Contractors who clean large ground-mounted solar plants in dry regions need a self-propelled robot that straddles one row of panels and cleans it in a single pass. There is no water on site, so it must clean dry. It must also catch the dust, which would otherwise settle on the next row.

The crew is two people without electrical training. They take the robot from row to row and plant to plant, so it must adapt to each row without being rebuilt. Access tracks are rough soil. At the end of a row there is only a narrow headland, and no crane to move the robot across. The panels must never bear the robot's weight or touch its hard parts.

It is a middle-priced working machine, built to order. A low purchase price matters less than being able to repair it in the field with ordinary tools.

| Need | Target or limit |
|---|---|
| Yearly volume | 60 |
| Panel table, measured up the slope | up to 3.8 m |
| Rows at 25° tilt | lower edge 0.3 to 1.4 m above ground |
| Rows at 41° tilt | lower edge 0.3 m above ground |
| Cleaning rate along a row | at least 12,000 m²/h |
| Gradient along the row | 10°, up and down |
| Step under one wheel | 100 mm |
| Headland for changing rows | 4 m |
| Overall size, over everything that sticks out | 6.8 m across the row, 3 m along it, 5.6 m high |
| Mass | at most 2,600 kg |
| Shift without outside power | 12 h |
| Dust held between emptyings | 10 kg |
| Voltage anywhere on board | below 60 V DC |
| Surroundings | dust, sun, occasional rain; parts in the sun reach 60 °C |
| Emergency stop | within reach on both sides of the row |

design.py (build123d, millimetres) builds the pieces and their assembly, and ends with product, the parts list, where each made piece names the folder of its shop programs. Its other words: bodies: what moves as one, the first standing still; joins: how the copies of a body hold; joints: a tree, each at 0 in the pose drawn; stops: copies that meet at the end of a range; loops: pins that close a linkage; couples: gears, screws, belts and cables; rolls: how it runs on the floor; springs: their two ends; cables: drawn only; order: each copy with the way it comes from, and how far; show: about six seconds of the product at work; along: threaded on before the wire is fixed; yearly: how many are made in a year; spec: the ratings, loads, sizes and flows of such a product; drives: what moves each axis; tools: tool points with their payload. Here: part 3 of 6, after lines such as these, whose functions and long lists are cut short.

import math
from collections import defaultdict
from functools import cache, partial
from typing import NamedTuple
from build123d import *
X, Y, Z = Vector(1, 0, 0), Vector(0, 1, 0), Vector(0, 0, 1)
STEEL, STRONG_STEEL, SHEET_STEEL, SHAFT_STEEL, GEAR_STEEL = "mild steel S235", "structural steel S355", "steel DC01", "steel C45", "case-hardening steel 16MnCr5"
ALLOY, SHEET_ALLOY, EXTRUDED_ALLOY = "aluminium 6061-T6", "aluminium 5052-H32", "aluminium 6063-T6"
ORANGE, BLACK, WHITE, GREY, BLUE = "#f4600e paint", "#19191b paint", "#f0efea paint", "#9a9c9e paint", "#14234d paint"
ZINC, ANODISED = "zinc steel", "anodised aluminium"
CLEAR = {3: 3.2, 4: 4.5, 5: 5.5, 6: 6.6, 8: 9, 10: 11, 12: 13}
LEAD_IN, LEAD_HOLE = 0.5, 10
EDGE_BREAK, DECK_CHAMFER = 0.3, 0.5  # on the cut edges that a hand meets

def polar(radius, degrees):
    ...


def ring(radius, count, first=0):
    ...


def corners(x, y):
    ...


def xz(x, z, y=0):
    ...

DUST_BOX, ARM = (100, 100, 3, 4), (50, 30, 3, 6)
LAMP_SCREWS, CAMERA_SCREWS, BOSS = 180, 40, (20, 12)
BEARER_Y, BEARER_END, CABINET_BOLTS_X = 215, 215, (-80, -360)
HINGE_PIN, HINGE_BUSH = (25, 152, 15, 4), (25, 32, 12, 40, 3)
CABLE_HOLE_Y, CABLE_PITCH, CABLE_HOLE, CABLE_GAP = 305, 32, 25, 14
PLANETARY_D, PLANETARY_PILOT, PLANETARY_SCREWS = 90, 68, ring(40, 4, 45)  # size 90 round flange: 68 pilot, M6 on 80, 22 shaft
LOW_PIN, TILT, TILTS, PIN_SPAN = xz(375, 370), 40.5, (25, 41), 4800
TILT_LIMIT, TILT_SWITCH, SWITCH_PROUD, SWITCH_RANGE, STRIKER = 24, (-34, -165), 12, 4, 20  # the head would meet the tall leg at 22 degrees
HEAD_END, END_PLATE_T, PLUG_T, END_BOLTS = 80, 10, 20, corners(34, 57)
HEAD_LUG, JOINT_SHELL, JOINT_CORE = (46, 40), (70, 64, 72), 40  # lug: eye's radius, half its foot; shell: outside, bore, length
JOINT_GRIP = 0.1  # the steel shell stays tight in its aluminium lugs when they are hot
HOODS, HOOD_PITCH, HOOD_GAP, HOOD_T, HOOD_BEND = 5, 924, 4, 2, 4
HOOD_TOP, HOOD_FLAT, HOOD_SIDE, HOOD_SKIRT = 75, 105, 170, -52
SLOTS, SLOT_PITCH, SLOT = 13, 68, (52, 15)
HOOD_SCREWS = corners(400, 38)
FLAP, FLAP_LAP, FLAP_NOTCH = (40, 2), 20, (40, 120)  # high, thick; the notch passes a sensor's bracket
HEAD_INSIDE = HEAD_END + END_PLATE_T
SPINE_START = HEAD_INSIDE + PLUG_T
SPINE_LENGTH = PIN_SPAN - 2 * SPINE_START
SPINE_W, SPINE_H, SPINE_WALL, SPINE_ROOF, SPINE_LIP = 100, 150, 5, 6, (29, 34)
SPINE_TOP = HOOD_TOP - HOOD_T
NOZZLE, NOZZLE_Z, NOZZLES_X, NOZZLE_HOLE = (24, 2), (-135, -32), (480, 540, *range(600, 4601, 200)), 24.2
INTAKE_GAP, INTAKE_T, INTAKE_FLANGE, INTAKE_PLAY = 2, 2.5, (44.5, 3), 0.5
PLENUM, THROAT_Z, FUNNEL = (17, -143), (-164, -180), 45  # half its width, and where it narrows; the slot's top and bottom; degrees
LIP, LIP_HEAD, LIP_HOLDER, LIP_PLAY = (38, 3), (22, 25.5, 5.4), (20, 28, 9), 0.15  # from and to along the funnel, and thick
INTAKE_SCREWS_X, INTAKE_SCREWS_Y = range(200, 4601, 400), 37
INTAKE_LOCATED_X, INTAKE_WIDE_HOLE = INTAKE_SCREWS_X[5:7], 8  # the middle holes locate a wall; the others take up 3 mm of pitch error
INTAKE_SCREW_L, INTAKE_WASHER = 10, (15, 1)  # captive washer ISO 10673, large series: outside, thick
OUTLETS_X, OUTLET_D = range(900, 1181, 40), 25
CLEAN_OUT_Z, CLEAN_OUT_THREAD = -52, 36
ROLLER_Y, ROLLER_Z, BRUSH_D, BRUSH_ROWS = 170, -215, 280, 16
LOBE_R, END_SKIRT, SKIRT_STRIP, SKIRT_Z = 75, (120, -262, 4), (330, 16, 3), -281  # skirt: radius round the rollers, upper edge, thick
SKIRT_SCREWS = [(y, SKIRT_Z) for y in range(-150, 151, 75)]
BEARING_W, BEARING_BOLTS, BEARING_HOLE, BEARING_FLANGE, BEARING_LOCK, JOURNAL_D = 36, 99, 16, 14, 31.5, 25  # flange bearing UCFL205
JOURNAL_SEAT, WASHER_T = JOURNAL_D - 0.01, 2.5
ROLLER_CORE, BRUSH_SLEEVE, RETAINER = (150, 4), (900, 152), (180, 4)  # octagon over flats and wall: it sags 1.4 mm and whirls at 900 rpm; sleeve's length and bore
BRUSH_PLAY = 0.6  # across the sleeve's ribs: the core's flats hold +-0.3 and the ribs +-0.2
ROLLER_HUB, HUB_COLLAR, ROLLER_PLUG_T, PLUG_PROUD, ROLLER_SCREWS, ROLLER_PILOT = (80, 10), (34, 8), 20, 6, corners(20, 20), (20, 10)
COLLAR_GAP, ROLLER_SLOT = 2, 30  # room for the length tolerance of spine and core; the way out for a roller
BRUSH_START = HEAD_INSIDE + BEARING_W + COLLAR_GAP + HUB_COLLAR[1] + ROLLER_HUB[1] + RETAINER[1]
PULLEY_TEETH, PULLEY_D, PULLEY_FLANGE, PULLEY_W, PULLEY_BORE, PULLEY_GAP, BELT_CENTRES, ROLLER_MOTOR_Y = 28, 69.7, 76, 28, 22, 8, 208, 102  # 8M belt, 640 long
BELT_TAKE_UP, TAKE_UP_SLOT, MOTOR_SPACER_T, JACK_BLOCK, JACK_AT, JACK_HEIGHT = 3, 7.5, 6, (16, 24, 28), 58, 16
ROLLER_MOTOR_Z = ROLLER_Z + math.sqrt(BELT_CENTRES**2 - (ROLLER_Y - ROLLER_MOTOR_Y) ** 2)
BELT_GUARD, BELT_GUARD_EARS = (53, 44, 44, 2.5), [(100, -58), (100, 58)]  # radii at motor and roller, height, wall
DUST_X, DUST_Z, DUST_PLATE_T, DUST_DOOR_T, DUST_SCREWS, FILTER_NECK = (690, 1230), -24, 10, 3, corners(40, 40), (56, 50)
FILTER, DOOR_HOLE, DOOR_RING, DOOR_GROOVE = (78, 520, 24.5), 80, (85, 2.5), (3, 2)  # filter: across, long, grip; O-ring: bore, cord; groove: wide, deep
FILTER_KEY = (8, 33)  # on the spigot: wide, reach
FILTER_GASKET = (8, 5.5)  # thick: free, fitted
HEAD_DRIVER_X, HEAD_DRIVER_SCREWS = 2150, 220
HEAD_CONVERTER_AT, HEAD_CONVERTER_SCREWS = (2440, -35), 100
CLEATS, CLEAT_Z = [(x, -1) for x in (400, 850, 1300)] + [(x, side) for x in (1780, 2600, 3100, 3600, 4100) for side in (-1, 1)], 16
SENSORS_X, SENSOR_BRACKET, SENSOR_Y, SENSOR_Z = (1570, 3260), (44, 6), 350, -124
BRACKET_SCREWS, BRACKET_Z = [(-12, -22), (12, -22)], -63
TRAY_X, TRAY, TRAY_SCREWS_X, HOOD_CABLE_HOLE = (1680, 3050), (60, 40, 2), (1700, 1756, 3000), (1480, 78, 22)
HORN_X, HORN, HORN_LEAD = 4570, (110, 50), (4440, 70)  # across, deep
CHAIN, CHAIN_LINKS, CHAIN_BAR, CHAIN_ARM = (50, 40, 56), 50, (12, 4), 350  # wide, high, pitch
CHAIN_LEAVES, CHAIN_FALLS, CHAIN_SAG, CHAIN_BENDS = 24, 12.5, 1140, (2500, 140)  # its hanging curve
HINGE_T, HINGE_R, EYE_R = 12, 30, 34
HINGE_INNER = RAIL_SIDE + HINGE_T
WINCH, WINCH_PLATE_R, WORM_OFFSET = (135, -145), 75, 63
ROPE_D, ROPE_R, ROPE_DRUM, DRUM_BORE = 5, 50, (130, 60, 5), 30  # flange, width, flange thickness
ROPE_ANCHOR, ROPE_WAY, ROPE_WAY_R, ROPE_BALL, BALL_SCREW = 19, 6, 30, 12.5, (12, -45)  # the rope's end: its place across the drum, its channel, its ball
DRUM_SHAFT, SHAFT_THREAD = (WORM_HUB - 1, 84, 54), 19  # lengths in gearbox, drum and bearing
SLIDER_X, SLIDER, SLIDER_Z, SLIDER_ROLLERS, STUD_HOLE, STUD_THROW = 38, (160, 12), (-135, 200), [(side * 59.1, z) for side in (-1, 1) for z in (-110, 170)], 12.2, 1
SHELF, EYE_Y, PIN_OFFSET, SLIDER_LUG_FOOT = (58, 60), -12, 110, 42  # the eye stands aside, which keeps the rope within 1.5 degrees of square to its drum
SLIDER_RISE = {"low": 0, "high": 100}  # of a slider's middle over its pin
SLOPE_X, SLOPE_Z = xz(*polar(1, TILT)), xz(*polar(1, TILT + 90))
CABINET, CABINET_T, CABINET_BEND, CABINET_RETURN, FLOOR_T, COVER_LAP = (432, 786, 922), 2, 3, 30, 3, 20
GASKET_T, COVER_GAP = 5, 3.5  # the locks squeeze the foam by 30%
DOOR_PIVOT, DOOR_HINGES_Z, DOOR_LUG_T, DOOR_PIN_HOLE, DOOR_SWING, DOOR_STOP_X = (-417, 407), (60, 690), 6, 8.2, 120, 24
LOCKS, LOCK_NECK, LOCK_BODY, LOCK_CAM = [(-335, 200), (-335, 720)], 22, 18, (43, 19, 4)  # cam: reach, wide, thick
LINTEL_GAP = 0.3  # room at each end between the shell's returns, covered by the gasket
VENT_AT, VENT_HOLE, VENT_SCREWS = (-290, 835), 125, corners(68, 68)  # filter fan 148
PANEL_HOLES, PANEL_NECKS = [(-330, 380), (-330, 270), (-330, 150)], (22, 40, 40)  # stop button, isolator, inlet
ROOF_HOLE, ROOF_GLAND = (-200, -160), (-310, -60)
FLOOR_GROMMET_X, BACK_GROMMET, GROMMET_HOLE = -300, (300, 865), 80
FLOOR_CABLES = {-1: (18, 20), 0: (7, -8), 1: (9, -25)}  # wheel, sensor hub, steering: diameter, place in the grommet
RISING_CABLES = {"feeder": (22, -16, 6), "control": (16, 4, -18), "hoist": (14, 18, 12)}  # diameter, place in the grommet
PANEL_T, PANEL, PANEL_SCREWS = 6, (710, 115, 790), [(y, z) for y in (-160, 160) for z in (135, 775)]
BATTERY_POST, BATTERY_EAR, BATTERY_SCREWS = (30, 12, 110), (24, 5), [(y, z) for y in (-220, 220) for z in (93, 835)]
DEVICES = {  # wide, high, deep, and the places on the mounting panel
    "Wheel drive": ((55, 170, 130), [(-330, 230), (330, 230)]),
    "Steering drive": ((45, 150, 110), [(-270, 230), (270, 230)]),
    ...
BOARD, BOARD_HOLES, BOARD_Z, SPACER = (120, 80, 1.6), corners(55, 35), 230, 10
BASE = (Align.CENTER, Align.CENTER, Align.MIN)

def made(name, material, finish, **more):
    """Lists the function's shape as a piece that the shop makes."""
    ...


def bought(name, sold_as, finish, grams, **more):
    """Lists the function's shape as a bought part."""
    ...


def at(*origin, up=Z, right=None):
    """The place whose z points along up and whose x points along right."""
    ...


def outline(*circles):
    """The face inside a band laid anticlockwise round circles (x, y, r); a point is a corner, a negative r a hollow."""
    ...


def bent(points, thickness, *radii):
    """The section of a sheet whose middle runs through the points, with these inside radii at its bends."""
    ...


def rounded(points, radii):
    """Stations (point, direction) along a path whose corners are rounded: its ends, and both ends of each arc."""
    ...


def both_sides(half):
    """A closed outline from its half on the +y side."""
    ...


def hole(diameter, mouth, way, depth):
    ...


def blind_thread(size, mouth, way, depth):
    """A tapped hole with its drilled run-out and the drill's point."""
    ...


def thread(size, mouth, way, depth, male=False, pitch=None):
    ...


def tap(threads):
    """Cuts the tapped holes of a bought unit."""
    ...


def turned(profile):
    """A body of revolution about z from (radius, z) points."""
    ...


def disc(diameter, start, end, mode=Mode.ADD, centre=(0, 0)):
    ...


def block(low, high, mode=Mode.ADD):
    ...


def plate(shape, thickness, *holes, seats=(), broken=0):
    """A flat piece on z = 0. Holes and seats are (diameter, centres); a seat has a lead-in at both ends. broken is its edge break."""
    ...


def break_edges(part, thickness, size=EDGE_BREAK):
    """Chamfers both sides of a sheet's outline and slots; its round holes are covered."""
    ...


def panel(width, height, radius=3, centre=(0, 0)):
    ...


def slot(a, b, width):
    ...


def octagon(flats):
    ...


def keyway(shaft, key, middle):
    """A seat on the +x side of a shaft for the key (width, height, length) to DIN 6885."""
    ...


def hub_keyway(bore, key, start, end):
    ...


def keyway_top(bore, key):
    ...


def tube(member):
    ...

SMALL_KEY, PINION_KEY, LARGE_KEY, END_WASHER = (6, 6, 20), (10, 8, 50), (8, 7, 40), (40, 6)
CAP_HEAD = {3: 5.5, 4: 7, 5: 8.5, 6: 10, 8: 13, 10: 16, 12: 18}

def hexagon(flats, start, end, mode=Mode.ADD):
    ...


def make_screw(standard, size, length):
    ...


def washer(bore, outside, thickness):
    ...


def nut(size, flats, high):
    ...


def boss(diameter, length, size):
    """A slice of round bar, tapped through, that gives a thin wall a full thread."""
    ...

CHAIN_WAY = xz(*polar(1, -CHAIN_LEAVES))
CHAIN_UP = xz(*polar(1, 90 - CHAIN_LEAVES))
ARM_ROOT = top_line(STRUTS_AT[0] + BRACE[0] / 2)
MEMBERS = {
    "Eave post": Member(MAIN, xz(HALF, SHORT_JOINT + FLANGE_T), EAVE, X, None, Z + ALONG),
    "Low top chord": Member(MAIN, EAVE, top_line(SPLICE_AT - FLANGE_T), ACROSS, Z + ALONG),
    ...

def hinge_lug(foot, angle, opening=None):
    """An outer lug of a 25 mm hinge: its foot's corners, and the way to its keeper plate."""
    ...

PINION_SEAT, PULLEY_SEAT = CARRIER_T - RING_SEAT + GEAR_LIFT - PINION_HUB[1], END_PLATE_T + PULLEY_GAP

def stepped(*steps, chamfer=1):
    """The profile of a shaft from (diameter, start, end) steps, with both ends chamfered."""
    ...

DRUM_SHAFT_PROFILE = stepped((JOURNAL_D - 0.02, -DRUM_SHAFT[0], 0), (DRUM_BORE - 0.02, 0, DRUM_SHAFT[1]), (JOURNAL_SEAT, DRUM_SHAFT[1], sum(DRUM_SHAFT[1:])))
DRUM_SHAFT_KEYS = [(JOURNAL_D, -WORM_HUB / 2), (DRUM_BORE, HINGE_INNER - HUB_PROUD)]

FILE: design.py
@made("Drum shaft", SHAFT_STEEL, ZINC)
def make_drum_shaft():
    with BuildPart() as part:
        add(turned(DRUM_SHAFT_PROFILE))
        for diameter, z in DRUM_SHAFT_KEYS:
            keyway(diameter, LARGE_KEY, z)
        blind_thread(8, (0, 0, -DRUM_SHAFT[0]), Z, SHAFT_THREAD)
    return part.part


BARREL_R = ROPE_R - ROPE_D / 2
ROPE_DRUM_PROFILE = both_sides([(DRUM_BORE / 2, ROPE_DRUM[1] / 2 - 1), (DRUM_BORE / 2 + 1, ROPE_DRUM[1] / 2), (ROPE_DRUM[0] / 2, ROPE_DRUM[1] / 2), (ROPE_DRUM[0] / 2, ROPE_DRUM[1] / 2 - ROPE_DRUM[2]), (BARREL_R, ROPE_DRUM[1] / 2 - ROPE_DRUM[2])])


BALL_AT, BALL_POCKET = (ROPE_WAY_R - ROPE_R, -ROPE_WAY_R), ROPE_BALL + 0.5
BALL_SCREW_AT = tuple(Vector(*BALL_AT) + Vector(*polar(*BALL_SCREW)))[:2]
ROPE_CHANNEL = [Edge.make_line((-ROPE_R, ROPE_DRUM[0] / 2 - 10), (-ROPE_R, 0)), Edge.make_tangent_arc((-ROPE_R, 0), (0, -1), BALL_AT)]


@made("Rope drum", STEEL, ZINC)
def make_rope_drum():
    """A plain barrel for one layer of rope. The rope's end is laid into a curved channel from the side, and its swaged ball pulls against a pocket's wall."""
    face = ROPE_DRUM[1] / 2
    with BuildPart() as part:
        add(turned(ROPE_DRUM_PROFILE))
        hub_keyway(DRUM_BORE, LARGE_KEY, -face, face)
        hole(8, (0, 0, 0), X, BARREL_R)
        with BuildSketch(Plane.XY.offset(face)):
            SlotArc(Wire(ROPE_CHANNEL), ROPE_WAY)
        extrude(amount=ROPE_ANCHOR - ROPE_WAY / 2 - face, mode=Mode.SUBTRACT)
        disc(BALL_POCKET, ROPE_ANCHOR - ROPE_BALL / 2, face, Mode.SUBTRACT, BALL_AT)
        blind_thread(6, (*BALL_SCREW_AT, face), -Z, 13)
    return part.part


@bought("Rope ball", "swaged ball end 12.5 for 5 mm rope, as strong as the rope", "steel", 7, material="stainless steel 304")
def make_rope_ball():
    with BuildPart() as part:
        Sphere(ROPE_BALL / 2)
    return part.part


@made("Slider plate", STEEL, BLACK)
def make_slider_plate():
    return plate(panel(SLIDER[0], SLIDER_Z[1] - SLIDER_Z[0], 10, (0, sum(SLIDER_Z) / 2)), SLIDER[1], (STUD_HOLE, SLIDER_ROLLERS), broken=EDGE_BREAK)


SLIDER_FACE = SLIDER_X + SLIDER[1]
ROPE_X = WINCH[0] - ROPE_R
HIGH_LUG_ANGLE = math.degrees(math.atan2(SLIDER_RISE["high"], SLIDER_X + PIN_OFFSET))


@made("Rope shelf", STEEL, BLACK)
def make_rope_shelf():
    long, wide = SHELF
    return plate(outline((0, -wide / 2), (long - 15, 15 - wide / 2, 15), (long - 15, wide / 2 - 15, 15), (0, wide / 2)), SLIDER[1], (10, [(ROPE_X - SLIDER_FACE, EYE_Y)]))


@made("Low slider lug", STEEL, BLACK)
def make_low_slider_lug():
    foot = SLIDER_FACE - PIN_OFFSET
    return hinge_lug([(foot, SLIDER_LUG_FOOT), (foot, -SLIDER_LUG_FOOT)], 180)


STRIKER_TIP = xz(*polar(HEAD_END - SWITCH_PROUD - SWITCH_RANGE, TILT_LIMIT)) + xz(*polar(TILT_SWITCH[1], TILT_LIMIT + 90))
STRIKER_L = PIN_OFFSET - SLIDER_FACE + STRIKER_TIP.X


@made("Tilt striker", STEEL, BLACK)
def make_tilt_striker():
    """Its end comes into the tilt switch's range as the head flattens, by 2.9 mm a degree."""
    with BuildPart() as part:
        block((0, -STRIKER / 2, -STRIKER / 2), (STRIKER_L + STRIKER, STRIKER / 2, STRIKER / 2))
        split(bisect_by=Plane((STRIKER_L, 0, 0), z_dir=xz(*polar(1, TILT_LIMIT))), keep=Keep.BOTTOM)
    return part.part


@made("High slider lug", STEEL, BLACK)
def make_high_slider_lug():
    return hinge_lug([(SLIDER_X + PIN_OFFSET, SLIDER_RISE["high"] + side * SLIDER_LUG_FOOT) for side in (-1, 1)], HIGH_LUG_ANGLE)


EYE_Z, EYE_RING, ROPE_EYE_R, FERRULE_Z, FERRULE = 26, (17.5, 5), 17, 125, (16, 10.6, 23)


@bought("Eye bolt", "eye bolt DIN 580 M10", ZINC, 110, material="steel", threads=[thread(10, (0, 0, 0), -Z, 17, True)])
def make_eye_bolt():
    with BuildPart() as part:
        add(turned([(0, -17), (5, -17), (5, 0), (12.5, 0), (12.5, 4), (7, 12), (0, 12)]))
        with Locations(at(0, 0, EYE_Z, up=Y)):
            Torus(*EYE_RING)
    return part.part


@bought("Ferrule", "swaged rope ferrule EN 13411-3 for 5 mm rope", "aluminium", 5, material="aluminium")
def make_ferrule():
    with BuildPart() as part:
        with BuildSketch():
            SlotOverall(*FERRULE[:2], rotation=90)
            SlotOverall(2 * ROPE_D + 0.4, ROPE_D + 0.2, rotation=90, mode=Mode.SUBTRACT)
        extrude(amount=FERRULE[2])
    return part.part


GUIDE_ROLLER = "cast polyamide V guide roller 54 x 20 on sealed bearings, eccentric stud M12"  # it wears in place of the rail
GUIDE_ROLLER_CORE = [(10, 3), (10, 10), (12, 11), (12, 15), (10, 16), (10, 23)]


@bought("Roller stud", GUIDE_ROLLER, "steel", 70, material="steel", threads=[thread(12, (0, STUD_THROW, 0), -Z, 28, True)])
def make_roller_stud():
    """Turning it sets the roller against the rail, by its throw either way."""
    with BuildPart() as part:
        add(turned([(0, 0), (10, 0), *GUIDE_ROLLER_CORE, (0, 23)]))
        disc(12, -28, 0, centre=(0, STUD_THROW))
        hexagon(8, 15, 23, Mode.SUBTRACT)
    return part.part


@bought("Guide roller", GUIDE_ROLLER, "black plastic", 70, material="PA6")
def make_guide_roller():
    return turned([(27, 3), (27, 6), (20, 13), (27, 20), (27, 23), *[(r + 0.03, z) for r, z in GUIDE_ROLLER_CORE[::-1]]])

# ---------------------------------------------------------------- cleaning head

HOOD_MIDDLES = [HEAD_INSIDE + (k + 0.5) * HOOD_PITCH for k in range(HOODS)]
HOOD_SHOULDER = HOOD_TOP - (HOOD_SIDE - HOOD_FLAT)
SPINE_BOTTOM = SPINE_TOP - SPINE_H
SPINE_OUTLINE = [(SPINE_BOTTOM, SPINE_W / 2 - 5), (SPINE_BOTTOM - SPINE_LIP[1], SPINE_W / 2 - 5 + SPINE_LIP[0]), (SPINE_BOTTOM - SPINE_LIP[1] + 3, SPINE_W / 2 - 2 + SPINE_LIP[0]), (SPINE_BOTTOM + 1, SPINE_W / 2), (SPINE_TOP, SPINE_W / 2)]
SPINE_VOID = [(SPINE_BOTTOM + SPINE_WALL, SPINE_W / 2 - SPINE_WALL), (SPINE_TOP - SPINE_ROOF, SPINE_W / 2 - SPINE_WALL)]
INTAKE_SCREWS = [(x, side * INTAKE_SCREWS_Y) for x in INTAKE_SCREWS_X for side in (-1, 1)]
INTAKE_ENDS, THROAT_SCREWS_Z = (HEAD_INSIDE + INTAKE_PLAY, PIN_SPAN - HEAD_INSIDE - INTAKE_PLAY), sum(THROAT_Z) / 2


def across_head(half):
    """An outline in (y, z) from its half on the +y side, given as (z, y)."""
    return [(y, z) for z, y in both_sides(half)][::-1]


@made("Spine", EXTRUDED_ALLOY, "#19191b paint")
def make_spine():
    """The head's beam, suction duct and hopper; its lips stiffen it and keep the dust from the leads above."""
    with BuildPart() as part:
        with BuildSketch(Plane.YZ.offset(SPINE_START)):
            Polygon(*across_head(SPINE_OUTLINE), align=None)
            Polygon(*across_head(SPINE_VOID), align=None, mode=Mode.SUBTRACT)
        extrude(amount=SPINE_LENGTH)
        for x in NOZZLES_X:
            hole(NOZZLE_HOLE, (x, 0, SPINE_BOTTOM), Z, SPINE_WALL)
        for x, y in INTAKE_SCREWS:
            hole(5, (x, y, SPINE_BOTTOM), Z, SPINE_WALL)
        for x in OUTLETS_X:
            hole(OUTLET_D, (x, SPINE_W / 2, DUST_Z), -Y, SPINE_WALL)
        for x, y in [(middle + x, y) for middle in HOOD_MIDDLES for x, y in HOOD_SCREWS] + [(x, 0) for x in TRAY_SCREWS_X]:
            hole(6, (x, y, SPINE_TOP), -Z, SPINE_ROOF)
        carried = [(x + end * pitch / 2, z) for x, z, pitch in ((HEAD_DRIVER_X, 0, HEAD_DRIVER_SCREWS), (*HEAD_CONVERTER_AT, HEAD_CONVERTER_SCREWS)) for end in (-1, 1)]
        carried += [(x + dx, z) for x in SENSORS_X for dx, z in BRACKET_SCREWS]
        for x, side, z in [(x, side, z) for x, z in carried for side in (-1, 1)] + [(x, side, CLEAT_Z) for x, side in CLEATS]:
            hole(5, (x, side * SPINE_W / 2, z), Y * -side, SPINE_WALL)
    return part.part


@made("Nozzle", EXTRUDED_ALLOY, BLACK)
def make_nozzle():
    """It draws from the intake's plenum at 8 m/s, and stands above the spine's floor so that no dust runs back."""
    diameter, wall = NOZZLE
    return plate(Face(Wire.make_circle(diameter / 2)), NOZZLE_Z[1] - NOZZLE_Z[0], (diameter - 2 * wall, [(0, 0)]))


def on_funnel(points):
    """Places (y, z) from points so far down the intake's funnel and so far behind its face."""
    return [tuple(Vector(INTAKE_GAP / 2, THROAT_Z[1]) + Vector(*polar(down, -FUNNEL)) + Vector(*polar(behind, 90 - FUNNEL)))[:2] for down, behind in points]


def lip_root(tip, play=0):
    """The T that holds a lip, from its tip round its head and back."""
    back, front, wide = LIP_HEAD
    half = [(tip, LIP[1] / 2), (front, LIP[1] / 2), (front, wide / 2 - play), (back + play, wide / 2 - play)]
    return [(down, LIP_HOLDER[2] / 2 + aside) for down, aside in both_sides(half)]


def intake_section():
    (wide, taper), (flange, thick), (root, end, back), t, slit = PLENUM, INTAKE_FLANGE, LIP_HOLDER, INTAKE_T, INTAKE_GAP / 2
    drop = t * math.tan(math.atan2(wide - slit, taper - THROAT_Z[0]) / 2)
    inside = [(flange, SPINE_BOTTOM), (wide, SPINE_BOTTOM), (wide, taper), (slit, THROAT_Z[0])]
    funnel = [(0, 0), (end, 0), *lip_root(end), (end, back), (root, back), (root, t), (t * math.tan(math.radians(45 - FUNNEL / 2)), t)]
    return inside + on_funnel(funnel) + [(slit + t, THROAT_Z[0] - drop), (wide + t, taper - drop), (wide + t, SPINE_BOTTOM - thick), (flange, SPINE_BOTTOM - thick)]


INTAKE_SECTION, LIP_SECTION = intake_section(), on_funnel(lip_root(LIP[0], LIP_PLAY))


@made("Intake wall", EXTRUDED_ALLOY, "aluminium")
def make_intake_wall():
    """Two of them form a funnel, a slot and a plenum from end plate to end plate. With rollers and glass they shut in the room into which both
    rollers sweep; the dust flies up into the funnel, and all the air leaves through the slot, at 6.5 m/s."""
    with BuildPart() as part:
        with BuildSketch(Plane.YZ.offset(INTAKE_ENDS[0])):
            Polygon(*INTAKE_SECTION, align=None)
        extrude(amount=INTAKE_ENDS[1] - INTAKE_ENDS[0], dir=X)
        for x in INTAKE_SCREWS_X:
            hole(CLEAR[5] if x in INTAKE_LOCATED_X else INTAKE_WIDE_HOLE, (x, INTAKE_SCREWS_Y, SPINE_BOTTOM), -Z, INTAKE_FLANGE[1])
            hole(CLEAR[5], (x, INTAKE_GAP / 2, THROAT_SCREWS_Z), Y, INTAKE_T)
    return part.part


@made("Intake lip", "rubber EPDM", "black rubber")
def make_intake_lip():
    """It reaches 1.5 mm into the bristles, flicks their dust into the funnel and shuts the way up past it."""
    with BuildPart() as part:
        with BuildSketch(Plane.YZ.offset(INTAKE_ENDS[0])):
            Polygon(*LIP_SECTION, align=None)
        extrude(amount=INTAKE_ENDS[1] - INTAKE_ENDS[0], dir=X)
    return part.part


@bought("Intake screw", "socket cap screw M5x10, 8.8, with captive large washer 15 x 1 to ISO 10644", ZINC, 5, material="steel", threads=[thread(5, (0, 0, 0), -Z, INTAKE_SCREW_L - INTAKE_WASHER[1], True)])
def make_intake_screw():
    """Its washer covers a wide hole wherever the shank stands in it."""
    across, thick = INTAKE_WASHER
    with BuildPart() as part:
        with Locations((0, 0, thick)):
            add(make_screw("ISO4762", 5, INTAKE_SCREW_L))
        disc(across, 0, thick)
    return part.part


@bought("Slot spacer", "spacer ring 5.3 x 10 x 2", "aluminium", 0.3, material="aluminium")
def make_slot_spacer():
    return washer(5.3, 10, INTAKE_GAP)


@made("Spine plug", ALLOY, BLACK)
def make_spine_plug():
    return plate(panel(SPINE_W, SPINE_H, 1, (0, SPINE_TOP - SPINE_H / 2)), PLUG_T, (10, END_BOLTS), (CLEAN_OUT_THREAD + 2, [(0, CLEAN_OUT_Z)]))


ROLLERS = [(side * ROLLER_Y, ROLLER_Z) for side in (-1, 1)]
ROLLER_MOTORS = [(side * ROLLER_MOTOR_Y, ROLLER_MOTOR_Z) for side in (-1, 1)]


def belt_place(k):
    """In the high end plate's plane: x runs from a motor's shaft to its roller's."""
    return at(*ROLLER_MOTORS[k], 0, right=Vector(*ROLLERS[k]) - Vector(*ROLLER_MOTORS[k]))


def by_belts(points):
    """Points that are given along and across a belt, for both belts."""
    return [tuple((belt_place(k) * Pos(*point)).position)[:2] for k in (0, 1) for point in points]


BEARING_EARS = [(BELT_CENTRES, side * BEARING_BOLTS / 2) for side in (-1, 1)]
BEARING_HOLES = by_belts(BEARING_EARS)


def end_plate(*holes, slots=()):
    """Its lobes end 65 mm inside the bristles' tips; the lowest hard parts are the brush retainers, at 50."""
    shape = outline((-ROLLER_Y, ROLLER_Z, LOBE_R), (ROLLER_Y, ROLLER_Z, LOBE_R), (HOOD_SIDE, HOOD_SHOULDER), (HOOD_FLAT, HOOD_TOP), (-HOOD_FLAT, HOOD_TOP), (-HOOD_SIDE, HOOD_SHOULDER))
    for opening in slots:
        shape -= opening
    return plate(shape, END_PLATE_T, (CLEAR[10], END_BOLTS), (CLEAR[12], BEARING_HOLES), (5, SKIRT_SCREWS), *holes, broken=EDGE_BREAK)


@made("Low end plate", ALLOY, WHITE)
def make_low_end_plate():
    return end_plate((CLEAN_OUT_THREAD, [(0, CLEAN_OUT_Z)]), (12, [TILT_SWITCH]))


@bought("Clean-out plug", "screw plug DIN 910 M36 x 1.5 with sealing face", ZINC, 215, material="steel", threads=[thread(CLEAN_OUT_THREAD, (0, 0, 0), -Z, 16, True, 1.5)])
def make_clean_out_plug():
    """Most of the dust settles in the spine, slides past the nozzles into its low end, which holds 4 litres, and is let out here."""
    with BuildPart() as part:
        disc(CLEAN_OUT_THREAD, -16, 0)
        disc(42, 0, 5)
        hexagon(24, 5, 16)
    return part.part


@made("High end plate", ALLOY, WHITE)
def make_high_end_plate():
    """Each roller comes out with its bearings through an open slot, and each gearmotor slides along its belt."""
    slots = [outline((BELT_CENTRES, 0, ROLLER_SLOT / 2), *[(BELT_CENTRES + BRUSH_D, side * ROLLER_SLOT / 2) for side in (-1, 1)])]
    slots += [slot((x - BELT_TAKE_UP, y), (x + BELT_TAKE_UP, y), width) for width, centres in ((PULLEY_BORE + 12, [(0, 0)]), (TAKE_UP_SLOT, PLANETARY_SCREWS)) for x, y in centres]
    return end_plate((5, by_belts(BELT_GUARD_EARS)), slots=[belt_place(k) * opening for k in (0, 1) for opening in slots])


@made("End skirt", "rubber EPDM", "#e4e2da rubber")
def make_end_skirt():
    """It closes the head's end under the plate, and gives way if it meets a module's frame."""
    radius, top, thick = END_SKIRT
    with BuildSketch() as shape:
        add(slot(*ROLLERS, 2 * radius))
        split(bisect_by=Plane((0, top, 0), z_dir=-Y))
        fillet(shape.vertices().group_by(Axis.Y)[-1], 10)
    return plate(shape.sketch, thick, (CLEAR[5], SKIRT_SCREWS))


@made("Skirt strip", SHEET_ALLOY, WHITE)
def make_skirt_strip():
    return plate(panel(*SKIRT_STRIP[:2], centre=(0, SKIRT_Z)), SKIRT_STRIP[2], (CLEAR[5], SKIRT_SCREWS), broken=EDGE_BREAK)


@made("Motor spacer", ALLOY, "aluminium")
def make_motor_spacer():
    """It takes the gearbox's pilot and slides on the end plate."""
    return plate(Face(Wire.make_circle(PLANETARY_D / 2 + 3)), MOTOR_SPACER_T, (PLANETARY_PILOT + 0.4, [(0, 0)]), (CLEAR[6], PLANETARY_SCREWS))


@made("Jack block", ALLOY, WHITE)
def make_jack_block():
    """Its screw pushes the gearbox away from the roller and sets the belt's tension."""
    long, wide, high = JACK_BLOCK
    with BuildPart() as part:
        block((0, -wide / 2, 0), (long, wide / 2, high))
        hole(8, (0, 0, JACK_HEIGHT), X, long)
    return part.part


@made("Head lug", ALLOY, WHITE)
def make_head_lug():
    eye, foot = HEAD_LUG
    return plate(outline((0, 0, eye), (HEAD_END, -foot), (HEAD_END, foot)), HINGE_T, seats=[(JOINT_SHELL[0], [(0, 0)])])


# The head hangs in one at each end, and they keep it upright. When the gantry is racked with one side blocked they give 2.2 degrees,
# and a slider gets 55 N m, 400 N on a guide roller. The head tilts on the bronze bushes in their cores.
RUBBER_JOINT = "bonded rubber joint 32 x 70 x 72 with a core 104 long, 8 kN/mm radial, 25 N m a degree conical to 4 degrees"


@bought("Joint shell", RUBBER_JOINT, ZINC, 360, material="steel")
def make_joint_shell():
    outside, bore, length = JOINT_SHELL
    r = (outside + JOINT_GRIP) / 2
    return turned(both_sides([(bore / 2, length / 2), (r - LEAD_IN, length / 2), (r, length / 2 - LEAD_IN)]))


@bought("Joint rubber", RUBBER_JOINT, "black rubber", 145, material="rubber")
def make_joint_rubber():
    inner, outer, half = JOINT_CORE / 2, JOINT_SHELL[1] / 2, JOINT_SHELL[2] / 2
    return turned(both_sides([(inner, half), ((inner + outer) / 2, half - 4), (outer, half - 2)]))


@bought("Joint core", RUBBER_JOINT, ZINC, 370, material="steel")
def make_joint_core():
    bore = HINGE_BUSH[1] / 2
    return turned(both_sides([(bore, HINGE_INNER - LEAD_IN), (bore + LEAD_IN, HINGE_INNER), (JOINT_CORE / 2, HINGE_INNER)]))


def hood(k=None):
    """One length of the slotted hood; the second, fourth and fifth have holes for the tray and the cables."""
    t, length = HOOD_T, HOOD_PITCH - HOOD_GAP
    inset = t / 2 * math.tan(math.radians(22.5))
    half = [(HOOD_SIDE - t / 2, HOOD_SKIRT), (HOOD_SIDE - t / 2, HOOD_SHOULDER - inset), (HOOD_FLAT - inset, HOOD_TOP - t / 2)]
    with BuildPart() as part:
        extrude(Plane.YZ * bent(half + [(-y, z) for y, z in half[::-1]], t, HOOD_BEND), amount=length / 2, both=True)
        for side in (-1, 1):
            with BuildSketch(Plane((0, side * (HOOD_FLAT + HOOD_SIDE) / 2, (HOOD_TOP + HOOD_SHOULDER) / 2), X, (0, side, 1))):
                with GridLocations(SLOT_PITCH, 1, SLOTS, 1):
                    SlotOverall(*SLOT, rotation=90)
            extrude(amount=2 * t, both=True, mode=Mode.SUBTRACT)
        for x, y in HOOD_SCREWS:
            hole(CLEAR[6], (x, y, HOOD_TOP), -Z, t)
        if k:
            own = lambda places: [x - HOOD_MIDDLES[k] for x in places if abs(x - HOOD_MIDDLES[k]) < length / 2]
            for x in own(TRAY_SCREWS_X):
                hole(CLEAR[6], (x, 0, HOOD_TOP), -Z, t)
            for side in (-1, 1):
                for x in own(HOOD_CABLE_HOLE[:1]):
                    hole(HOOD_CABLE_HOLE[2], (x, side * HOOD_CABLE_HOLE[1], HOOD_TOP), -Z, t)
            for x in own(HORN_LEAD[:1]):
                hole(LEAD_HOLE, (x, -HORN_LEAD[1], HOOD_TOP), -Z, t)
        break_edges(part, t)
    return part.part


@made("Hood", SHEET_ALLOY, WHITE)
def make_hood():
    return hood()


@made("Cable hood", SHEET_ALLOY, WHITE)
def make_cable_hood():
    return hood(1)


@made("Tray hood", SHEET_ALLOY, WHITE)
def make_tray_hood():
    return hood(3)


@made("Horn hood", SHEET_ALLOY, WHITE)
def make_horn_hood():
    return hood(4)


def flap(notch=None):
    """Bonded inside a hood's side, it closes the gap down to the bristles."""
    shape = panel(HOOD_PITCH - HOOD_GAP, FLAP[0], 1, (0, HOOD_SKIRT + FLAP_LAP - FLAP[0] / 2))
    return plate(shape - panel(notch[1] - notch[0], FLAP[0], 1, (sum(notch) / 2, HOOD_SKIRT - FLAP[0] / 2)) if notch else shape, FLAP[1])


@made("Hood flap", "rubber EPDM", "black rubber")
def make_hood_flap():
    return flap()


@made("Notched flap", "rubber EPDM", "black rubber")
def make_notched_flap():
    return flap(FLAP_NOTCH)


HORN_FOOT_X, HORN_FOOT_T = HOOD_MIDDLES[-1] + HOOD_SCREWS[1][0], 3
HORN_Z = HORN_FOOT_T + HORN[0] / 2


@bought("Horn", "disc horn 24 V 30 W on its bracket", "#19191b paint", 450, material="steel")
def make_horn():
    """It sounds before the robot or its rollers start."""
    (across, deep), screws = HORN, [(HORN_FOOT_X - HORN_X, y) for x, y in HOOD_SCREWS[1:3]]
    with BuildPart() as part:
        add(plate(outline((-15, 0, 15), *[(x, y, 10) for x, y in screws]), HORN_FOOT_T, (CLEAR[6], screws)))
        block((-15, -10, HORN_FOOT_T), (15, 10, HORN_Z))
        with Locations(at(0, 0, HORN_Z, up=-Y)):
            r, half = across / 2, deep / 2
            add(turned([(0, -half), (r - 25, -half), (r, -10), (r, half - 4), (r - 4, half), (r - 14, half), (r - 18, half - 8), (14, half - 8), (12, half), (0, half)]))
    return part.part


@made("Sensor bracket", STEEL, BLACK)
def make_sensor_bracket():
    """It leaves the spine's side and passes between hood and brush."""
    wide, t = SENSOR_BRACKET
    path = [((SPINE_W + t) / 2, 10), ((SPINE_W + t) / 2, BRACKET_Z), (HOOD_SIDE + 45, BRACKET_Z), (SENSOR_Y - 32, SENSOR_Z - t / 2), (SENSOR_Y + 22, SENSOR_Z - t / 2)]
    with BuildPart() as part:
        extrude(Plane.YZ * bent(path, t, t + 1), amount=wide / 2, both=True)
        for x, z in BRACKET_SCREWS:
            hole(CLEAR[5], (x, SPINE_W / 2, z), Y, t)
        hole(18.5, (0, SENSOR_Y, SENSOR_Z), -Z, t)
    return part.part


@bought("Sensor nut", "thin lock nut M18 x 1", "nickel", 7, material="brass", threads=[thread(18, (0, 0, 0), Z, 4, False, 1)])
def make_sensor_nut():
    return nut(18, 24, 4)


CLEAT_WAY = {"feed": 34, "sensor": 44.5, "motor": 55}  # heights of the cables along the spine


@bought("Cleat", "nylon cable cleat 36 x 16, one screw M5", "black plastic", 4, material="PA6")
def make_cleat():
    with BuildPart() as part:
        block((-7, -6, 0), (7, 6, 3))
        block((7, -6, 0), (49, 6, 19))
        block((10, -6, 0), (46, 6, 16), Mode.SUBTRACT)
        hole(CLEAR[5], (0, 0, 0), Z, 3)
    return part.part


@bought("Distance sensor", "ultrasonic distance sensor M18 x 95, 24 V", "nickel", 70, material="brass", threads=[thread(18, (0, 0, 0), -Z, 60, True, 1)])
def make_distance_sensor():
    with BuildPart() as part:
        disc(18, -60, 22)
        hexagon(24, 0, 5)
        disc(12, 22, 35)
    return part.part


@made("Chain tray", SHEET_ALLOY, BLACK)
def make_chain_tray():
    wide, high, t = TRAY
    with BuildPart() as part:
        side = (wide - t) / 2
        extrude(Plane.YZ * bent([(-side, high), (-side, t / 2), (side, t / 2), (side, high)], t, t), amount=TRAY_X[1] - TRAY_X[0], dir=X)
        for x in TRAY_SCREWS_X:
            hole(CLEAR[6], (x - TRAY_X[0], 0, 0), Z, t)
        break_edges(part, t)
    return part.part


def on_head(x, y, z):
    return LOW_PIN + SLOPE_X * x + Y * y + SLOPE_Z * z


CHAIN_Z = HOOD_TOP + TRAY[2] + CHAIN[1] / 2
CHAIN_FALL = xz(*polar(1, -CHAIN_FALLS))
CHAIN_ROOT, CHAIN_END = ARM_ROOT + CHAIN_UP * ((ARM[1] + CHAIN[1]) / 2 + BOSS[1]), on_head(TRAY_SCREWS_X[0] - CHAIN[2] / 2, 0, CHAIN_Z)
CHAIN_BELLY = CHAIN_ROOT + CHAIN_WAY * CHAIN_SAG
CHAIN_PATH = [CHAIN_END, CHAIN_BELLY + CHAIN_FALL * ((CHAIN_END - CHAIN_BELLY).dot(SLOPE_Z) / CHAIN_FALL.dot(SLOPE_Z)), CHAIN_BELLY, CHAIN_ROOT]


def chain_pins():
    """The chain's pins, a pitch apart along its hanging curve, from the tray to the truss."""
    stations = rounded(CHAIN_PATH, CHAIN_BENDS[::-1])
    curve = Wire([Edge.make_tangent_arc(a, way, b) if k % 2 else Edge.make_line(a, b) for k, ((a, way), (b, _)) in enumerate(zip(stations, stations[1:]))])
    pins, run = [CHAIN_END], 0
    for link in range(CHAIN_LINKS):
        for refinement in range(5):
            run += (CHAIN[2] - (curve @ run - pins[-1]).length) / curve.length
        pins.append(curve @ run)
    return pins


CHAIN_PINS = chain_pins()
ARM_SCREWS = [(pin - CHAIN_ROOT).length + CHAIN[2] / 2 for pin in CHAIN_PINS[-2:]]
CABLE_CHAIN = "cable chain 40 x 50, pitch 56, bending one way to radius 110, with a locked anchor at one end and a pivoting anchor at the other"


@made("Chain arm", STEEL, ORANGE)
def make_chain_arm():
    return tube(MEMBERS["Chain arm"])


def chain_link(anchor):
    """Inner cheeks with their pins at the origin, outer cheeks a pitch along x, and the bars between them."""
    (wide, high, pitch), (bar, bar_t) = CHAIN, CHAIN_BAR
    r, near, far = high / 2 - 0.5, (pitch - bar) / 2, (pitch + bar) / 2
    with BuildPart() as part:
        with Locations((0, 0, wide / 2 - 6)):
            add(plate(outline((0, 0, r), (near, -r), (near, r)), 2.8))
        with Locations((0, 0, wide / 2 - 3)):
            add(plate(outline((pitch, 0, r), (far, r), (far, -r)), 3, (12.3, [(pitch, 0)])))
        disc(12, wide / 2 - 4, wide / 2 - 0.3)
        block((near, -high / 2, 0), (far, high / 2, wide / 2))
        block((near, bar_t - high / 2, 0), (far, high / 2 - bar_t * (not anchor), wide / 2 - 6), Mode.SUBTRACT)
        mirror(about=Plane.XY)
        if anchor:
            hole(CLEAR[6], (pitch / 2, -high / 2, 0), Y, bar_t)
    return part.part


@bought("Chain link", CABLE_CHAIN, "#1c1d22 plastic", 38, material="PA6-GF30")
def make_chain_link():
    return chain_link(False)


@bought("Anchor link", CABLE_CHAIN, "#1c1d22 plastic", 36, material="PA6-GF30")
def make_anchor_link():
    return chain_link(True)


CORE_ENDS = (BRUSH_START + PLUG_PROUD, PIN_SPAN - BRUSH_START - PLUG_PROUD)
CORE_BORE = ROLLER_CORE[0] - 2 * ROLLER_CORE[1]


@made("Roller core", EXTRUDED_ALLOY, "aluminium")
def make_roller_core():
    """With its hubs on, it is straightened to 1 mm of run-out; with its brushes on, it is balanced for 300 rpm."""
    with BuildPart() as part:
        with BuildSketch(Plane.YZ.offset(CORE_ENDS[0])):
            Polygon(*octagon(ROLLER_CORE[0]), align=None)
            Polygon(*octagon(CORE_BORE), align=None, mode=Mode.SUBTRACT)
        extrude(amount=CORE_ENDS[1] - CORE_ENDS[0])
    return part.part


@made("Roller plug", ALLOY, "aluminium")
def make_roller_plug():
    """It stands out of the core's end, so that the weld lies inside the core's outline."""
    return plate(outline(*octagon(CORE_BORE - 0.4)), ROLLER_PLUG_T, (8, ROLLER_SCREWS), seats=[(ROLLER_PILOT[0], [(0, 0)])])


@made("Brush retainer", SHEET_ALLOY, BLACK)
def make_brush_retainer():
    return plate(Face(Wire.make_circle(RETAINER[0] / 2)), RETAINER[1], (ROLLER_PILOT[0] + 0.5, [(0, 0)]), (CLEAR[8], ROLLER_SCREWS))


JOURNAL_START = ROLLER_HUB[1] + HUB_COLLAR[1]
PULLEY_START = JOURNAL_START + COLLAR_GAP + BEARING_W + PULLEY_SEAT
HUB_STEPS = [(ROLLER_PILOT[0] - 0.03, -ROLLER_PILOT[1], 0), (ROLLER_HUB[0], 0, ROLLER_HUB[1]), (HUB_COLLAR[0], ROLLER_HUB[1], JOURNAL_START)]
IDLE_HUB_PROFILE = stepped(*HUB_STEPS, (JOURNAL_SEAT, JOURNAL_START, JOURNAL_START + COLLAR_GAP + BEARING_W - 4))
DRIVE_HUB_PROFILE = stepped(*HUB_STEPS, (JOURNAL_SEAT, JOURNAL_START, PULLEY_START), (PULLEY_BORE - 0.02, PULLEY_START, PULLEY_START + PULLEY_W))


def roller_hub(profile, keyed):
    with BuildPart() as part:
        add(turned(profile))
        for x, y in ROLLER_SCREWS:
            hole(CLEAR[8], (x, y, 0), Z, ROLLER_HUB[1])
        if keyed:
            keyway(PULLEY_BORE, SMALL_KEY, PULLEY_START + PULLEY_W / 2)
    return part.part


@made("Idle hub", SHAFT_STEEL, ZINC)
def make_idle_hub():
    return roller_hub(IDLE_HUB_PROFILE, False)


@made("Drive hub", SHAFT_STEEL, ZINC)
def make_drive_hub():
    return roller_hub(DRIVE_HUB_PROFILE, True)


@bought("Brush", "roller brush sleeve 280 x 900, nylon 612 filament in a glass-filled hub, octagonal bore 152 with crush ribs", "#0c0c0e plastic", 3200, material="PA6")
def make_brush():
    length, bore = BRUSH_SLEEVE
    row, tips = length / BRUSH_ROWS, BRUSH_D / 2
    rows = [p for k in range(BRUSH_ROWS) for p in ((tips - 20, k * row), (tips, k * row + 3), (tips, (k + 1) * row - 3))]
    with BuildPart() as part:
        add(turned([(0, 0), *rows, (tips - 20, length), (0, length)]))
        with BuildSketch():
            Polygon(*octagon(bore), align=None)
            with PolarLocations((ROLLER_CORE[0] + BRUSH_PLAY) / 2, 8):  # the ribs centre it and yield to the core's bow and twist
                Rectangle(3, 4, align=(Align.MIN, Align.CENTER), mode=Mode.SUBTRACT)
        extrude(amount=length, mode=Mode.SUBTRACT)
    return part.part


PULLEY_THREAD = [thread(5, (PULLEY_D / 2, 0, PULLEY_W / 2), -X, PULLEY_D / 2 - keyway_top(PULLEY_BORE, SMALL_KEY))]


@bought("Pulley", "timing pulley 28-8M-21 for a carbon-cord belt, bore 22 with keyway", "blackened steel", 720, material="steel", threads=PULLEY_THREAD)
def make_pulley():
    with BuildPart() as part:
        with BuildSketch():
            Circle(PULLEY_D / 2)
            with PolarLocations(PULLEY_D / 2 - 0.8, PULLEY_TEETH):
                Circle(2.6, mode=Mode.SUBTRACT)
        extrude(amount=PULLEY_W)
        for z in (0, PULLEY_W - 3):
            disc(PULLEY_FLANGE, z, z + 3)
        disc(PULLEY_BORE, 0, PULLEY_W, Mode.SUBTRACT)
        hub_keyway(PULLEY_BORE, SMALL_KEY, 0, PULLEY_W)
        tap(PULLEY_THREAD)
    return part.part


@bought("Belt", "carbon-cord polyurethane timing belt 8M-640-21", "black rubber", 65, material="rubber")
def make_belt():
    """On 28 teeth at 300 rpm it is rated about 80 N m; it pulls 590 N at rated torque and 1400 N at the peak."""
    with BuildPart() as part:
        with BuildSketch():
            add(outline((0, 0, PULLEY_D / 2 + 2.4), (BELT_CENTRES, 0, PULLEY_D / 2 + 2.4)))
            add(outline((0, 0, PULLEY_D / 2), (BELT_CENTRES, 0, PULLEY_D / 2)), mode=Mode.SUBTRACT)
        extrude(amount=10.5, both=True)
    return part.part


@made("Belt guard", "PA12", "white plastic")
def make_belt_guard():
    motor_r, roller_r, high, wall = BELT_GUARD
    with BuildPart() as part:
        extrude(outline((0, 0, motor_r), (BELT_CENTRES, 0, roller_r)), amount=high)
        fillet(part.edges().group_by(Axis.Z)[-1], 5)
        add(plate(outline(*[(*ear, 9) for ear in BELT_GUARD_EARS]), 4, (CLEAR[5], BELT_GUARD_EARS)))
        extrude(outline((0, 0, motor_r - wall), (BELT_CENTRES, 0, roller_r - wall)), amount=high - wall, mode=Mode.SUBTRACT)
        for ear in BEARING_EARS:  # room for the bearing's bolts
            disc(23, 0, 8.5, Mode.SUBTRACT, ear)
        with BuildSketch():  # a tongue that shuts the end plate's slot
            with Locations((BELT_CENTRES, 0)):
                Circle(roller_r)
                Circle(roller_r - wall, mode=Mode.SUBTRACT)
                Rectangle(roller_r, ROLLER_SLOT - 1, align=(Align.MIN, Align.CENTER), mode=Mode.INTERSECT)
        extrude(amount=1 - END_PLATE_T)
    return part.part


@made("Dust box", ALLOY, BLACK)
def make_dust_box():
    with BuildPart() as part:
        add(tube(MEMBERS["Dust box"]))
        for x in OUTLETS_X:
            hole(OUTLET_D, (x - DUST_X[0], -DUST_BOX[0] / 2, 0), Y, DUST_BOX[2])
    return part.part


def dust_plate(thickness, *holes):
    return plate(panel(*DUST_BOX[:2], DUST_BOX[3]), thickness, *holes)


@made("Blower plate", ALLOY, BLACK)
def make_blower_plate():
    wide, reach = FILTER_KEY
    with BuildPart() as part:
        add(dust_plate(DUST_PLATE_T, (FILTER_NECK[0], [(0, 0)]), (5, DUST_SCREWS)))
        block((0, -wide / 2 - 0.2, 0), (reach + 0.5, wide / 2 + 0.2, DUST_PLATE_T), Mode.SUBTRACT)
    return part.part


@made("Dust door frame", ALLOY, BLACK)
def make_dust_door_frame():
    wide, deep = DOOR_GROOVE
    with BuildPart() as part:
        add(dust_plate(DUST_PLATE_T, (DOOR_HOLE, [(0, 0)]), (5, DUST_SCREWS)))
        with BuildSketch(Plane.XY.offset(DUST_PLATE_T)):
            Circle(DOOR_RING[0] / 2 + wide)
            Circle(DOOR_RING[0] / 2, mode=Mode.SUBTRACT)
        extrude(amount=-deep, mode=Mode.SUBTRACT)
    return part.part


@bought("Door ring", "ORING 85x2.5", "black rubber", 2, material="rubber NBR")
def make_door_ring():
    with BuildPart() as part:
        Torus(sum(DOOR_RING) / 2, DOOR_RING[1] / 2)
    return part.part


@made("Dust door", SHEET_ALLOY, BLACK)
def make_dust_door():
    return dust_plate(DUST_DOOR_T, (CLEAR[5], DUST_SCREWS))


CARTRIDGE = "washable pleated dust filter cartridge 78 x 520, 0.8 m2, with grip, a keyed spigot 56 and its face gasket"
FILTER_SPIGOT = FILTER_NECK[0] - 0.3


@bought("Filter", CARTRIDGE, "white plastic", 520, material="PP")
def make_filter():
    """The door presses on its grip and squeezes its gasket against the blower plate."""
    (across, long, grip), spigot, bore, neck = FILTER, FILTER_SPIGOT / 2, FILTER_NECK[1] / 2, FILTER_GASKET[1] + DUST_PLATE_T
    with BuildPart() as part:
        add(turned([(bore, 1 - neck), (spigot - 1, 1 - neck), (spigot, 2 - neck), (spigot, 0), (across / 2, 0), (across / 2, long), (0, long), (0, long - 8), (bore, long - 8)]))
        block((spigot - 1, -FILTER_KEY[0] / 2, 3 - neck), (FILTER_KEY[1], FILTER_KEY[0] / 2, 0))
        with Locations((0, 0, long / 2)), PolarLocations(32, 12):
            Box(18, 4, long - 30, mode=Mode.SUBTRACT)
        with Locations((0, 0, long)), PolarLocations(0, 2, angular_range=180):
            Box(across, 4, grip, align=BASE)
    return part.part


@bought("Filter gasket", CARTRIDGE, "black rubber", 3, material="foam")  # closed-cell EPDM
def make_filter_gasket():
    (wide, reach), free = FILTER_KEY, FILTER_GASKET[0]
    with BuildPart() as part:
        disc(FILTER[0], -free, 0)
        disc(FILTER_SPIGOT, -free, 0, Mode.SUBTRACT)
        block((0, -wide / 2, -free), (reach, wide / 2, 0), Mode.SUBTRACT)
    return part.part


BLOWER = "brushless vacuum motor 48 V 400 W with its blower wheel, 60 l/s at 2.5 kPa"
BLOWER_L = 120


@bought("Blower", BLOWER, "#3a3c40 paint", 1300, material="aluminium")
def make_blower():
    with BuildPart() as part:
        add(dust_plate(4, (CLEAR[5], DUST_SCREWS)))
        disc(96, 4, 45)
        disc(62, 45, BLOWER_L)
        disc(FILTER_NECK[1], 0, 8, Mode.SUBTRACT)
        disc(90, 8, 38, Mode.SUBTRACT)
        disc(10.06, 38, BLOWER_L - 10, Mode.SUBTRACT)
        disc(30.6, 55, 95, Mode.SUBTRACT)
        for x, y in ring(1, 8):
            hole(22, (0, 0, 23), Vector(x, y), 50)
    return part.part


@bought("Impeller", BLOWER, "aluminium", 250, material="aluminium")
def make_impeller():
    with BuildPart() as part:
        disc(86, 33, 36)
        with Locations((0, 0, 11)), PolarLocations(32, 9), Locations(Rot(0, 0, 30)):
            Box(21, 1.5, 22, align=BASE)
        disc(10, 33, BLOWER_L - 11)
        disc(30, 55.1, 94.9)
    return part.part


def device(wide, high, deep, size=5, rows=2):
    """A cased electric unit on z = 0, with an ear at each end and rows of terminals on its face."""
    with BuildPart() as part:
        add(plate(panel(min(wide, 40), high + 40), 3, (CLEAR[size], [(0, side * (high / 2 + 10)) for side in (-1, 1)])))
        add(plate(panel(wide, high), deep - 6 * bool(rows)))
        for row in range(rows):
            with Locations((0, (high - 30) * (row / (rows - 1) - 0.5), deep - 6)):
                Box(wide - 6, 24, 6, align=BASE)
    return part.part


HEAD_DRIVER, HEAD_CONVERTER = (90, HEAD_DRIVER_SCREWS - 20, 50), (60, HEAD_CONVERTER_SCREWS - 20, 30)


@bought("Head driver", "sealed two-channel brushless driver 48 V, 30 A rated and 60 A peak a channel, with CAN, and with sensor inputs and a 2 A output that are fed from its 24 V terminals", "#3a3c40 paint", 1100, material="aluminium")
def make_head_driver():
    return device(*HEAD_DRIVER)


@bought("Head converter", "potted DC converter 48 V (36 to 72 V) to 24 V 3 A, fused, IP67", "aluminium", 260, material="aluminium")
def make_head_converter():
    """Each driver has one. The front one has the larger load, 1.4 A: the horn, two distance sensors and the tilt switch."""
    return device(*HEAD_CONVERTER)


# ---------------------------------------------------------------- cabinets, and electrics

CABINET_TOP = FLOOR_T + CABINET[2]
CABINET_FRONT = -CABINET[0]
CABINET_BOLTS = [(x, side * BEARER_Y) for x in CABINET_BOLTS_X for side in (-1, 1)]

@made("Cabinet shell", SHEET_STEEL, WHITE)
def make_cabinet_shell():
    t, side = CABINET_T, CABINET[1] / 2
    half = [(CABINET_FRONT + t / 2, CABINET_RETURN - side), (CABINET_FRONT + t / 2, t / 2 - side), (-t / 2, t / 2 - side)]
    with BuildPart() as part:
        extrude(bent(half + [(x, -y) for x, y in half[::-1]], t, CABINET_BEND).moved(Pos(0, 0, FLOOR_T)), amount=CABINET[2], dir=Z)
        with Locations((VENT_AT[0], 0, VENT_AT[1])):
            Box(VENT_HOLE, 2 * side, VENT_HOLE, mode=Mode.SUBTRACT)
        for x, z in VENT_SCREWS:
            hole(CLEAR[4], (VENT_AT[0] + x, -side, VENT_AT[1] + z), Y, 2 * side)
        for (x, z), neck in zip(PANEL_HOLES, PANEL_NECKS):
            hole(neck + 0.5, (x, side, z), -Y, t)
        for y in (-BACK_GROMMET[0], BACK_GROMMET[0]):
            hole(GROMMET_HOLE, (0, y, BACK_GROMMET[1]), -X, t)
    return part.part


@made("Lintel", SHEET_STEEL, WHITE)
def make_lintel():
    """Above and below the opening, it completes the face that the gasket lies on."""
    return plate(outline(*corners(CABINET[1] / 2 - CABINET_RETURN - LINTEL_GAP, CABINET_RETURN / 2)), CABINET_T)


@made("Hinge lug", STEEL, WHITE)
def make_hinge_lug():
    """It carries the door's pivot screw, and the screw whose head stops the door."""
    wall = CABINET[1] / 2 - DOOR_PIVOT[1]
    return plate(outline((0, 0, 9), (12, wall), (50, wall), (DOOR_STOP_X, 0, 9)), DOOR_LUG_T, (6, [(0, 0), (DOOR_STOP_X, 0)]))


@made("Door lug", STEEL, WHITE)
def make_door_lug():
    """It reaches round the door's corner; its horn ends the swing."""
    face, flange, wide = CABINET_FRONT - COVER_GAP - CABINET_T - DOOR_PIVOT[0], CABINET[1] / 2 + 1 + CABINET_T - DOOR_PIVOT[1], 10
    strap = outline((0, 0, wide), (face, 0, wide - 2), (face - 4, flange - 40), (face, flange - 40), (face, flange), (0, flange))
    horn = Rot(0, 0, DOOR_SWING) * panel(DOOR_STOP_X + 5, wide, 2, ((DOOR_STOP_X + 5) / 2, (CAP_HEAD[6] + wide) / 2))
    return plate(strap + horn, DOOR_LUG_T, (DOOR_PIN_HOLE, [(0, 0)]))


@bought("Pivot screw", "shoulder screw ISO 7379, 8 x 8, M6", ZINC, 10, material="steel", threads=[thread(6, (0, 0, 0), -Z, 11, True)])
def make_pivot_screw():
    with BuildPart() as part:
        add(turned([(0, -11), (3, -11), (3, 0), (3.98, 0), (3.98, 8), (6.5, 8), (6.5, 13.5), (0, 13.5)]))
        hexagon(4, 10, 13.5, Mode.SUBTRACT)
    return part.part


DOOR_LOCK = "sealed quarter-turn lock M22 x 18 with wing knob, square 8"
LOCK_THREAD = [thread(6, (0, 0, 0.5 - LOCK_BODY - LOCK_CAM[2]), Z, 14)]


@bought("Lock body", DOOR_LOCK, "black paint", 35, material="zinc", threads=[thread(LOCK_NECK, (0, 0, 0), -Z, LOCK_BODY - 2, True, 1.5)])
def make_lock_body():
    return turned([(6.05, 0.1 - LOCK_BODY), (9, 0.1 - LOCK_BODY), (9, 2 - LOCK_BODY), (LOCK_NECK / 2, 2 - LOCK_BODY), (LOCK_NECK / 2, 0), (14, 0), (14, 4), (6.05, 4)])


@bought("Lock knob", DOOR_LOCK, "black paint", 45, material="zinc", threads=LOCK_THREAD)
def make_lock_knob():
    with BuildPart() as part:
        disc(12, -LOCK_BODY, 4)
        disc(24, 4, 8)
        block((-22, -4, 8), (22, 4, 24))
        block((-4, -4, 0.5 - LOCK_BODY - LOCK_CAM[2]), (4, 4, -LOCK_BODY))
        tap(LOCK_THREAD)
    return part.part


@bought("Lock cam", "cranked cam 43 x 19 with ramped edges, square 8, for a quarter-turn lock", ZINC, 30, material="steel")
def make_lock_cam():
    (reach, wide, t), grip = LOCK_CAM, COVER_GAP + 2 * CABINET_T
    with BuildPart() as part:
        extrude(Plane.XZ * bent([(-wide / 2, -LOCK_BODY - t / 2), (21, -LOCK_BODY - t / 2), (21, -grip - t / 2), (reach, -grip - t / 2)], t, 1), amount=wide / 2, both=True)
        chamfer(part.edges().filter_by(Axis.X).group_by(Axis.Z)[-1], 2)
        block((-4.05, -4.05, -LOCK_BODY - t), (4.05, 4.05, -LOCK_BODY), Mode.SUBTRACT)
    return part.part


@made("Skid", STEEL, WHITE)
def make_skid():
    """The battery slides onto two of them from a stacker's platform, over the sill."""
    return tube(MEMBERS["Skid"])


@made("Battery post", STEEL, WHITE)
def make_battery_post():
    """Two stand on the floor and two hang from the roof; the battery's ears are screwed to them from the front."""
    wide, thick, long = BATTERY_POST
    return plate(outline((-wide / 2, 0), (wide / 2, 0), (wide / 2, long), (-wide / 2, long)), thick, (8, [(0, BATTERY_SCREWS[0][1] - FLOOR_T)]))


@made("Cabinet floor", SHEET_STEEL, WHITE)
def make_cabinet_floor():
    return plate(panel(*CABINET[:2], CABINET_BEND + CABINET_T, (CABINET_FRONT / 2, 0)), FLOOR_T, (CLEAR[8], CABINET_BOLTS), (GROMMET_HOLE, [(FLOOR_GROMMET_X, side * CABLE_HOLE_Y) for side in (-1, 1)]), broken=EDGE_BREAK)


@made("Cabinet roof", SHEET_STEEL, WHITE)
def make_cabinet_roof():
    eave = 10
    return plate(panel(CABINET[0] + eave, CABINET[1], CABINET_BEND + CABINET_T, ((CABINET_FRONT - eave) / 2, 0)), CABINET_T, (PANEL_NECKS[0] + 0.5, [ROOF_HOLE, ROOF_GLAND]), broken=EDGE_BREAK)


@made("Cabinet cover", SHEET_STEEL, WHITE)
def make_cabinet_cover():
    """The door: two hinges on one side, two locks on the other."""
    t = CABINET_T
    face, side = CABINET_FRONT - COVER_GAP - t / 2, CABINET[1] / 2 + 1 + t / 2
    with BuildPart() as part:
        extrude(bent([(face + COVER_LAP, side), (face, side), (face, -side), (face + COVER_LAP, -side)], t, CABINET_BEND), amount=CABINET_TOP - 1, dir=Z)
        for y, z in LOCKS:
            hole(LOCK_NECK + 0.5, (face - t / 2, y, z), X, t)
        break_edges(part, t)
    return part.part


@made("Cover gasket", "foam", "black rubber")  # closed-cell EPDM
def make_cover_gasket():
    middle = (0, FLOOR_T + CABINET[2] / 2)
    with BuildSketch() as frame:
        add(panel(CABINET[1] - 10, CABINET[2] - 2, centre=middle))
        add(panel(*(size - 2 * CABINET_RETURN for size in CABINET[1:]), centre=middle), mode=Mode.SUBTRACT)
    return plate(frame.sketch, GASKET_T)


@made("Panel boss", STEEL, WHITE)
def make_panel_boss():
    return boss(*BOSS, 6)


def ears(name, y, z):
    return [(y, z + side * (DEVICES[name][0][1] / 2 + 10)) for side in (-1, 1)]


@made("Mounting panel", SHEET_ALLOY, "aluminium")
def make_mounting_panel():
    wide, low, high = PANEL
    screws = [(-y, z) for name, (size, places) in DEVICES.items() for place in places for y, z in ears(name, *place)]
    return plate(panel(wide, high - low, 5, (0, (low + high) / 2)), PANEL_T, (CLEAR[6], PANEL_SCREWS), (5, screws), (3, [(y, BOARD_Z + z) for y, z in BOARD_HOLES]))


def grommet(wall, across=GROMMET_HOLE, lip=5):
    r = across / 2
    return turned([(r - lip, -lip), (r + lip / 2, -lip), (r + lip / 2, 0), (r, 0), (r, wall), (r + lip / 2, wall), (r + lip / 2, wall + lip), (r - lip, wall + lip)])


def cable_entry(wall, *cables):
    """A grommet closed by a membrane, which grips the cables (diameter, centres) that pierce it."""
    with BuildPart() as part:
        add(grommet(wall))
        add(plate(Face(Wire.make_circle(GROMMET_HOLE / 2 - 1)), wall, *cables))
    return part.part


@bought("Floor grommet", "membrane grommet 80 for 3 mm sheet, pierced for three cables", "black rubber", 40, material="rubber")
def make_floor_grommet():
    return cable_entry(FLOOR_T, *[(diameter, [(0, y)]) for diameter, y in FLOOR_CABLES.values()])


@bought("Wall grommet", "membrane grommet 80 for 2 mm sheet, pierced for three cables", "black rubber", 32, material="rubber")
def make_wall_grommet():
    return cable_entry(CABINET_T, *[(diameter, [(y, -z)]) for diameter, y, z in RISING_CABLES.values()])
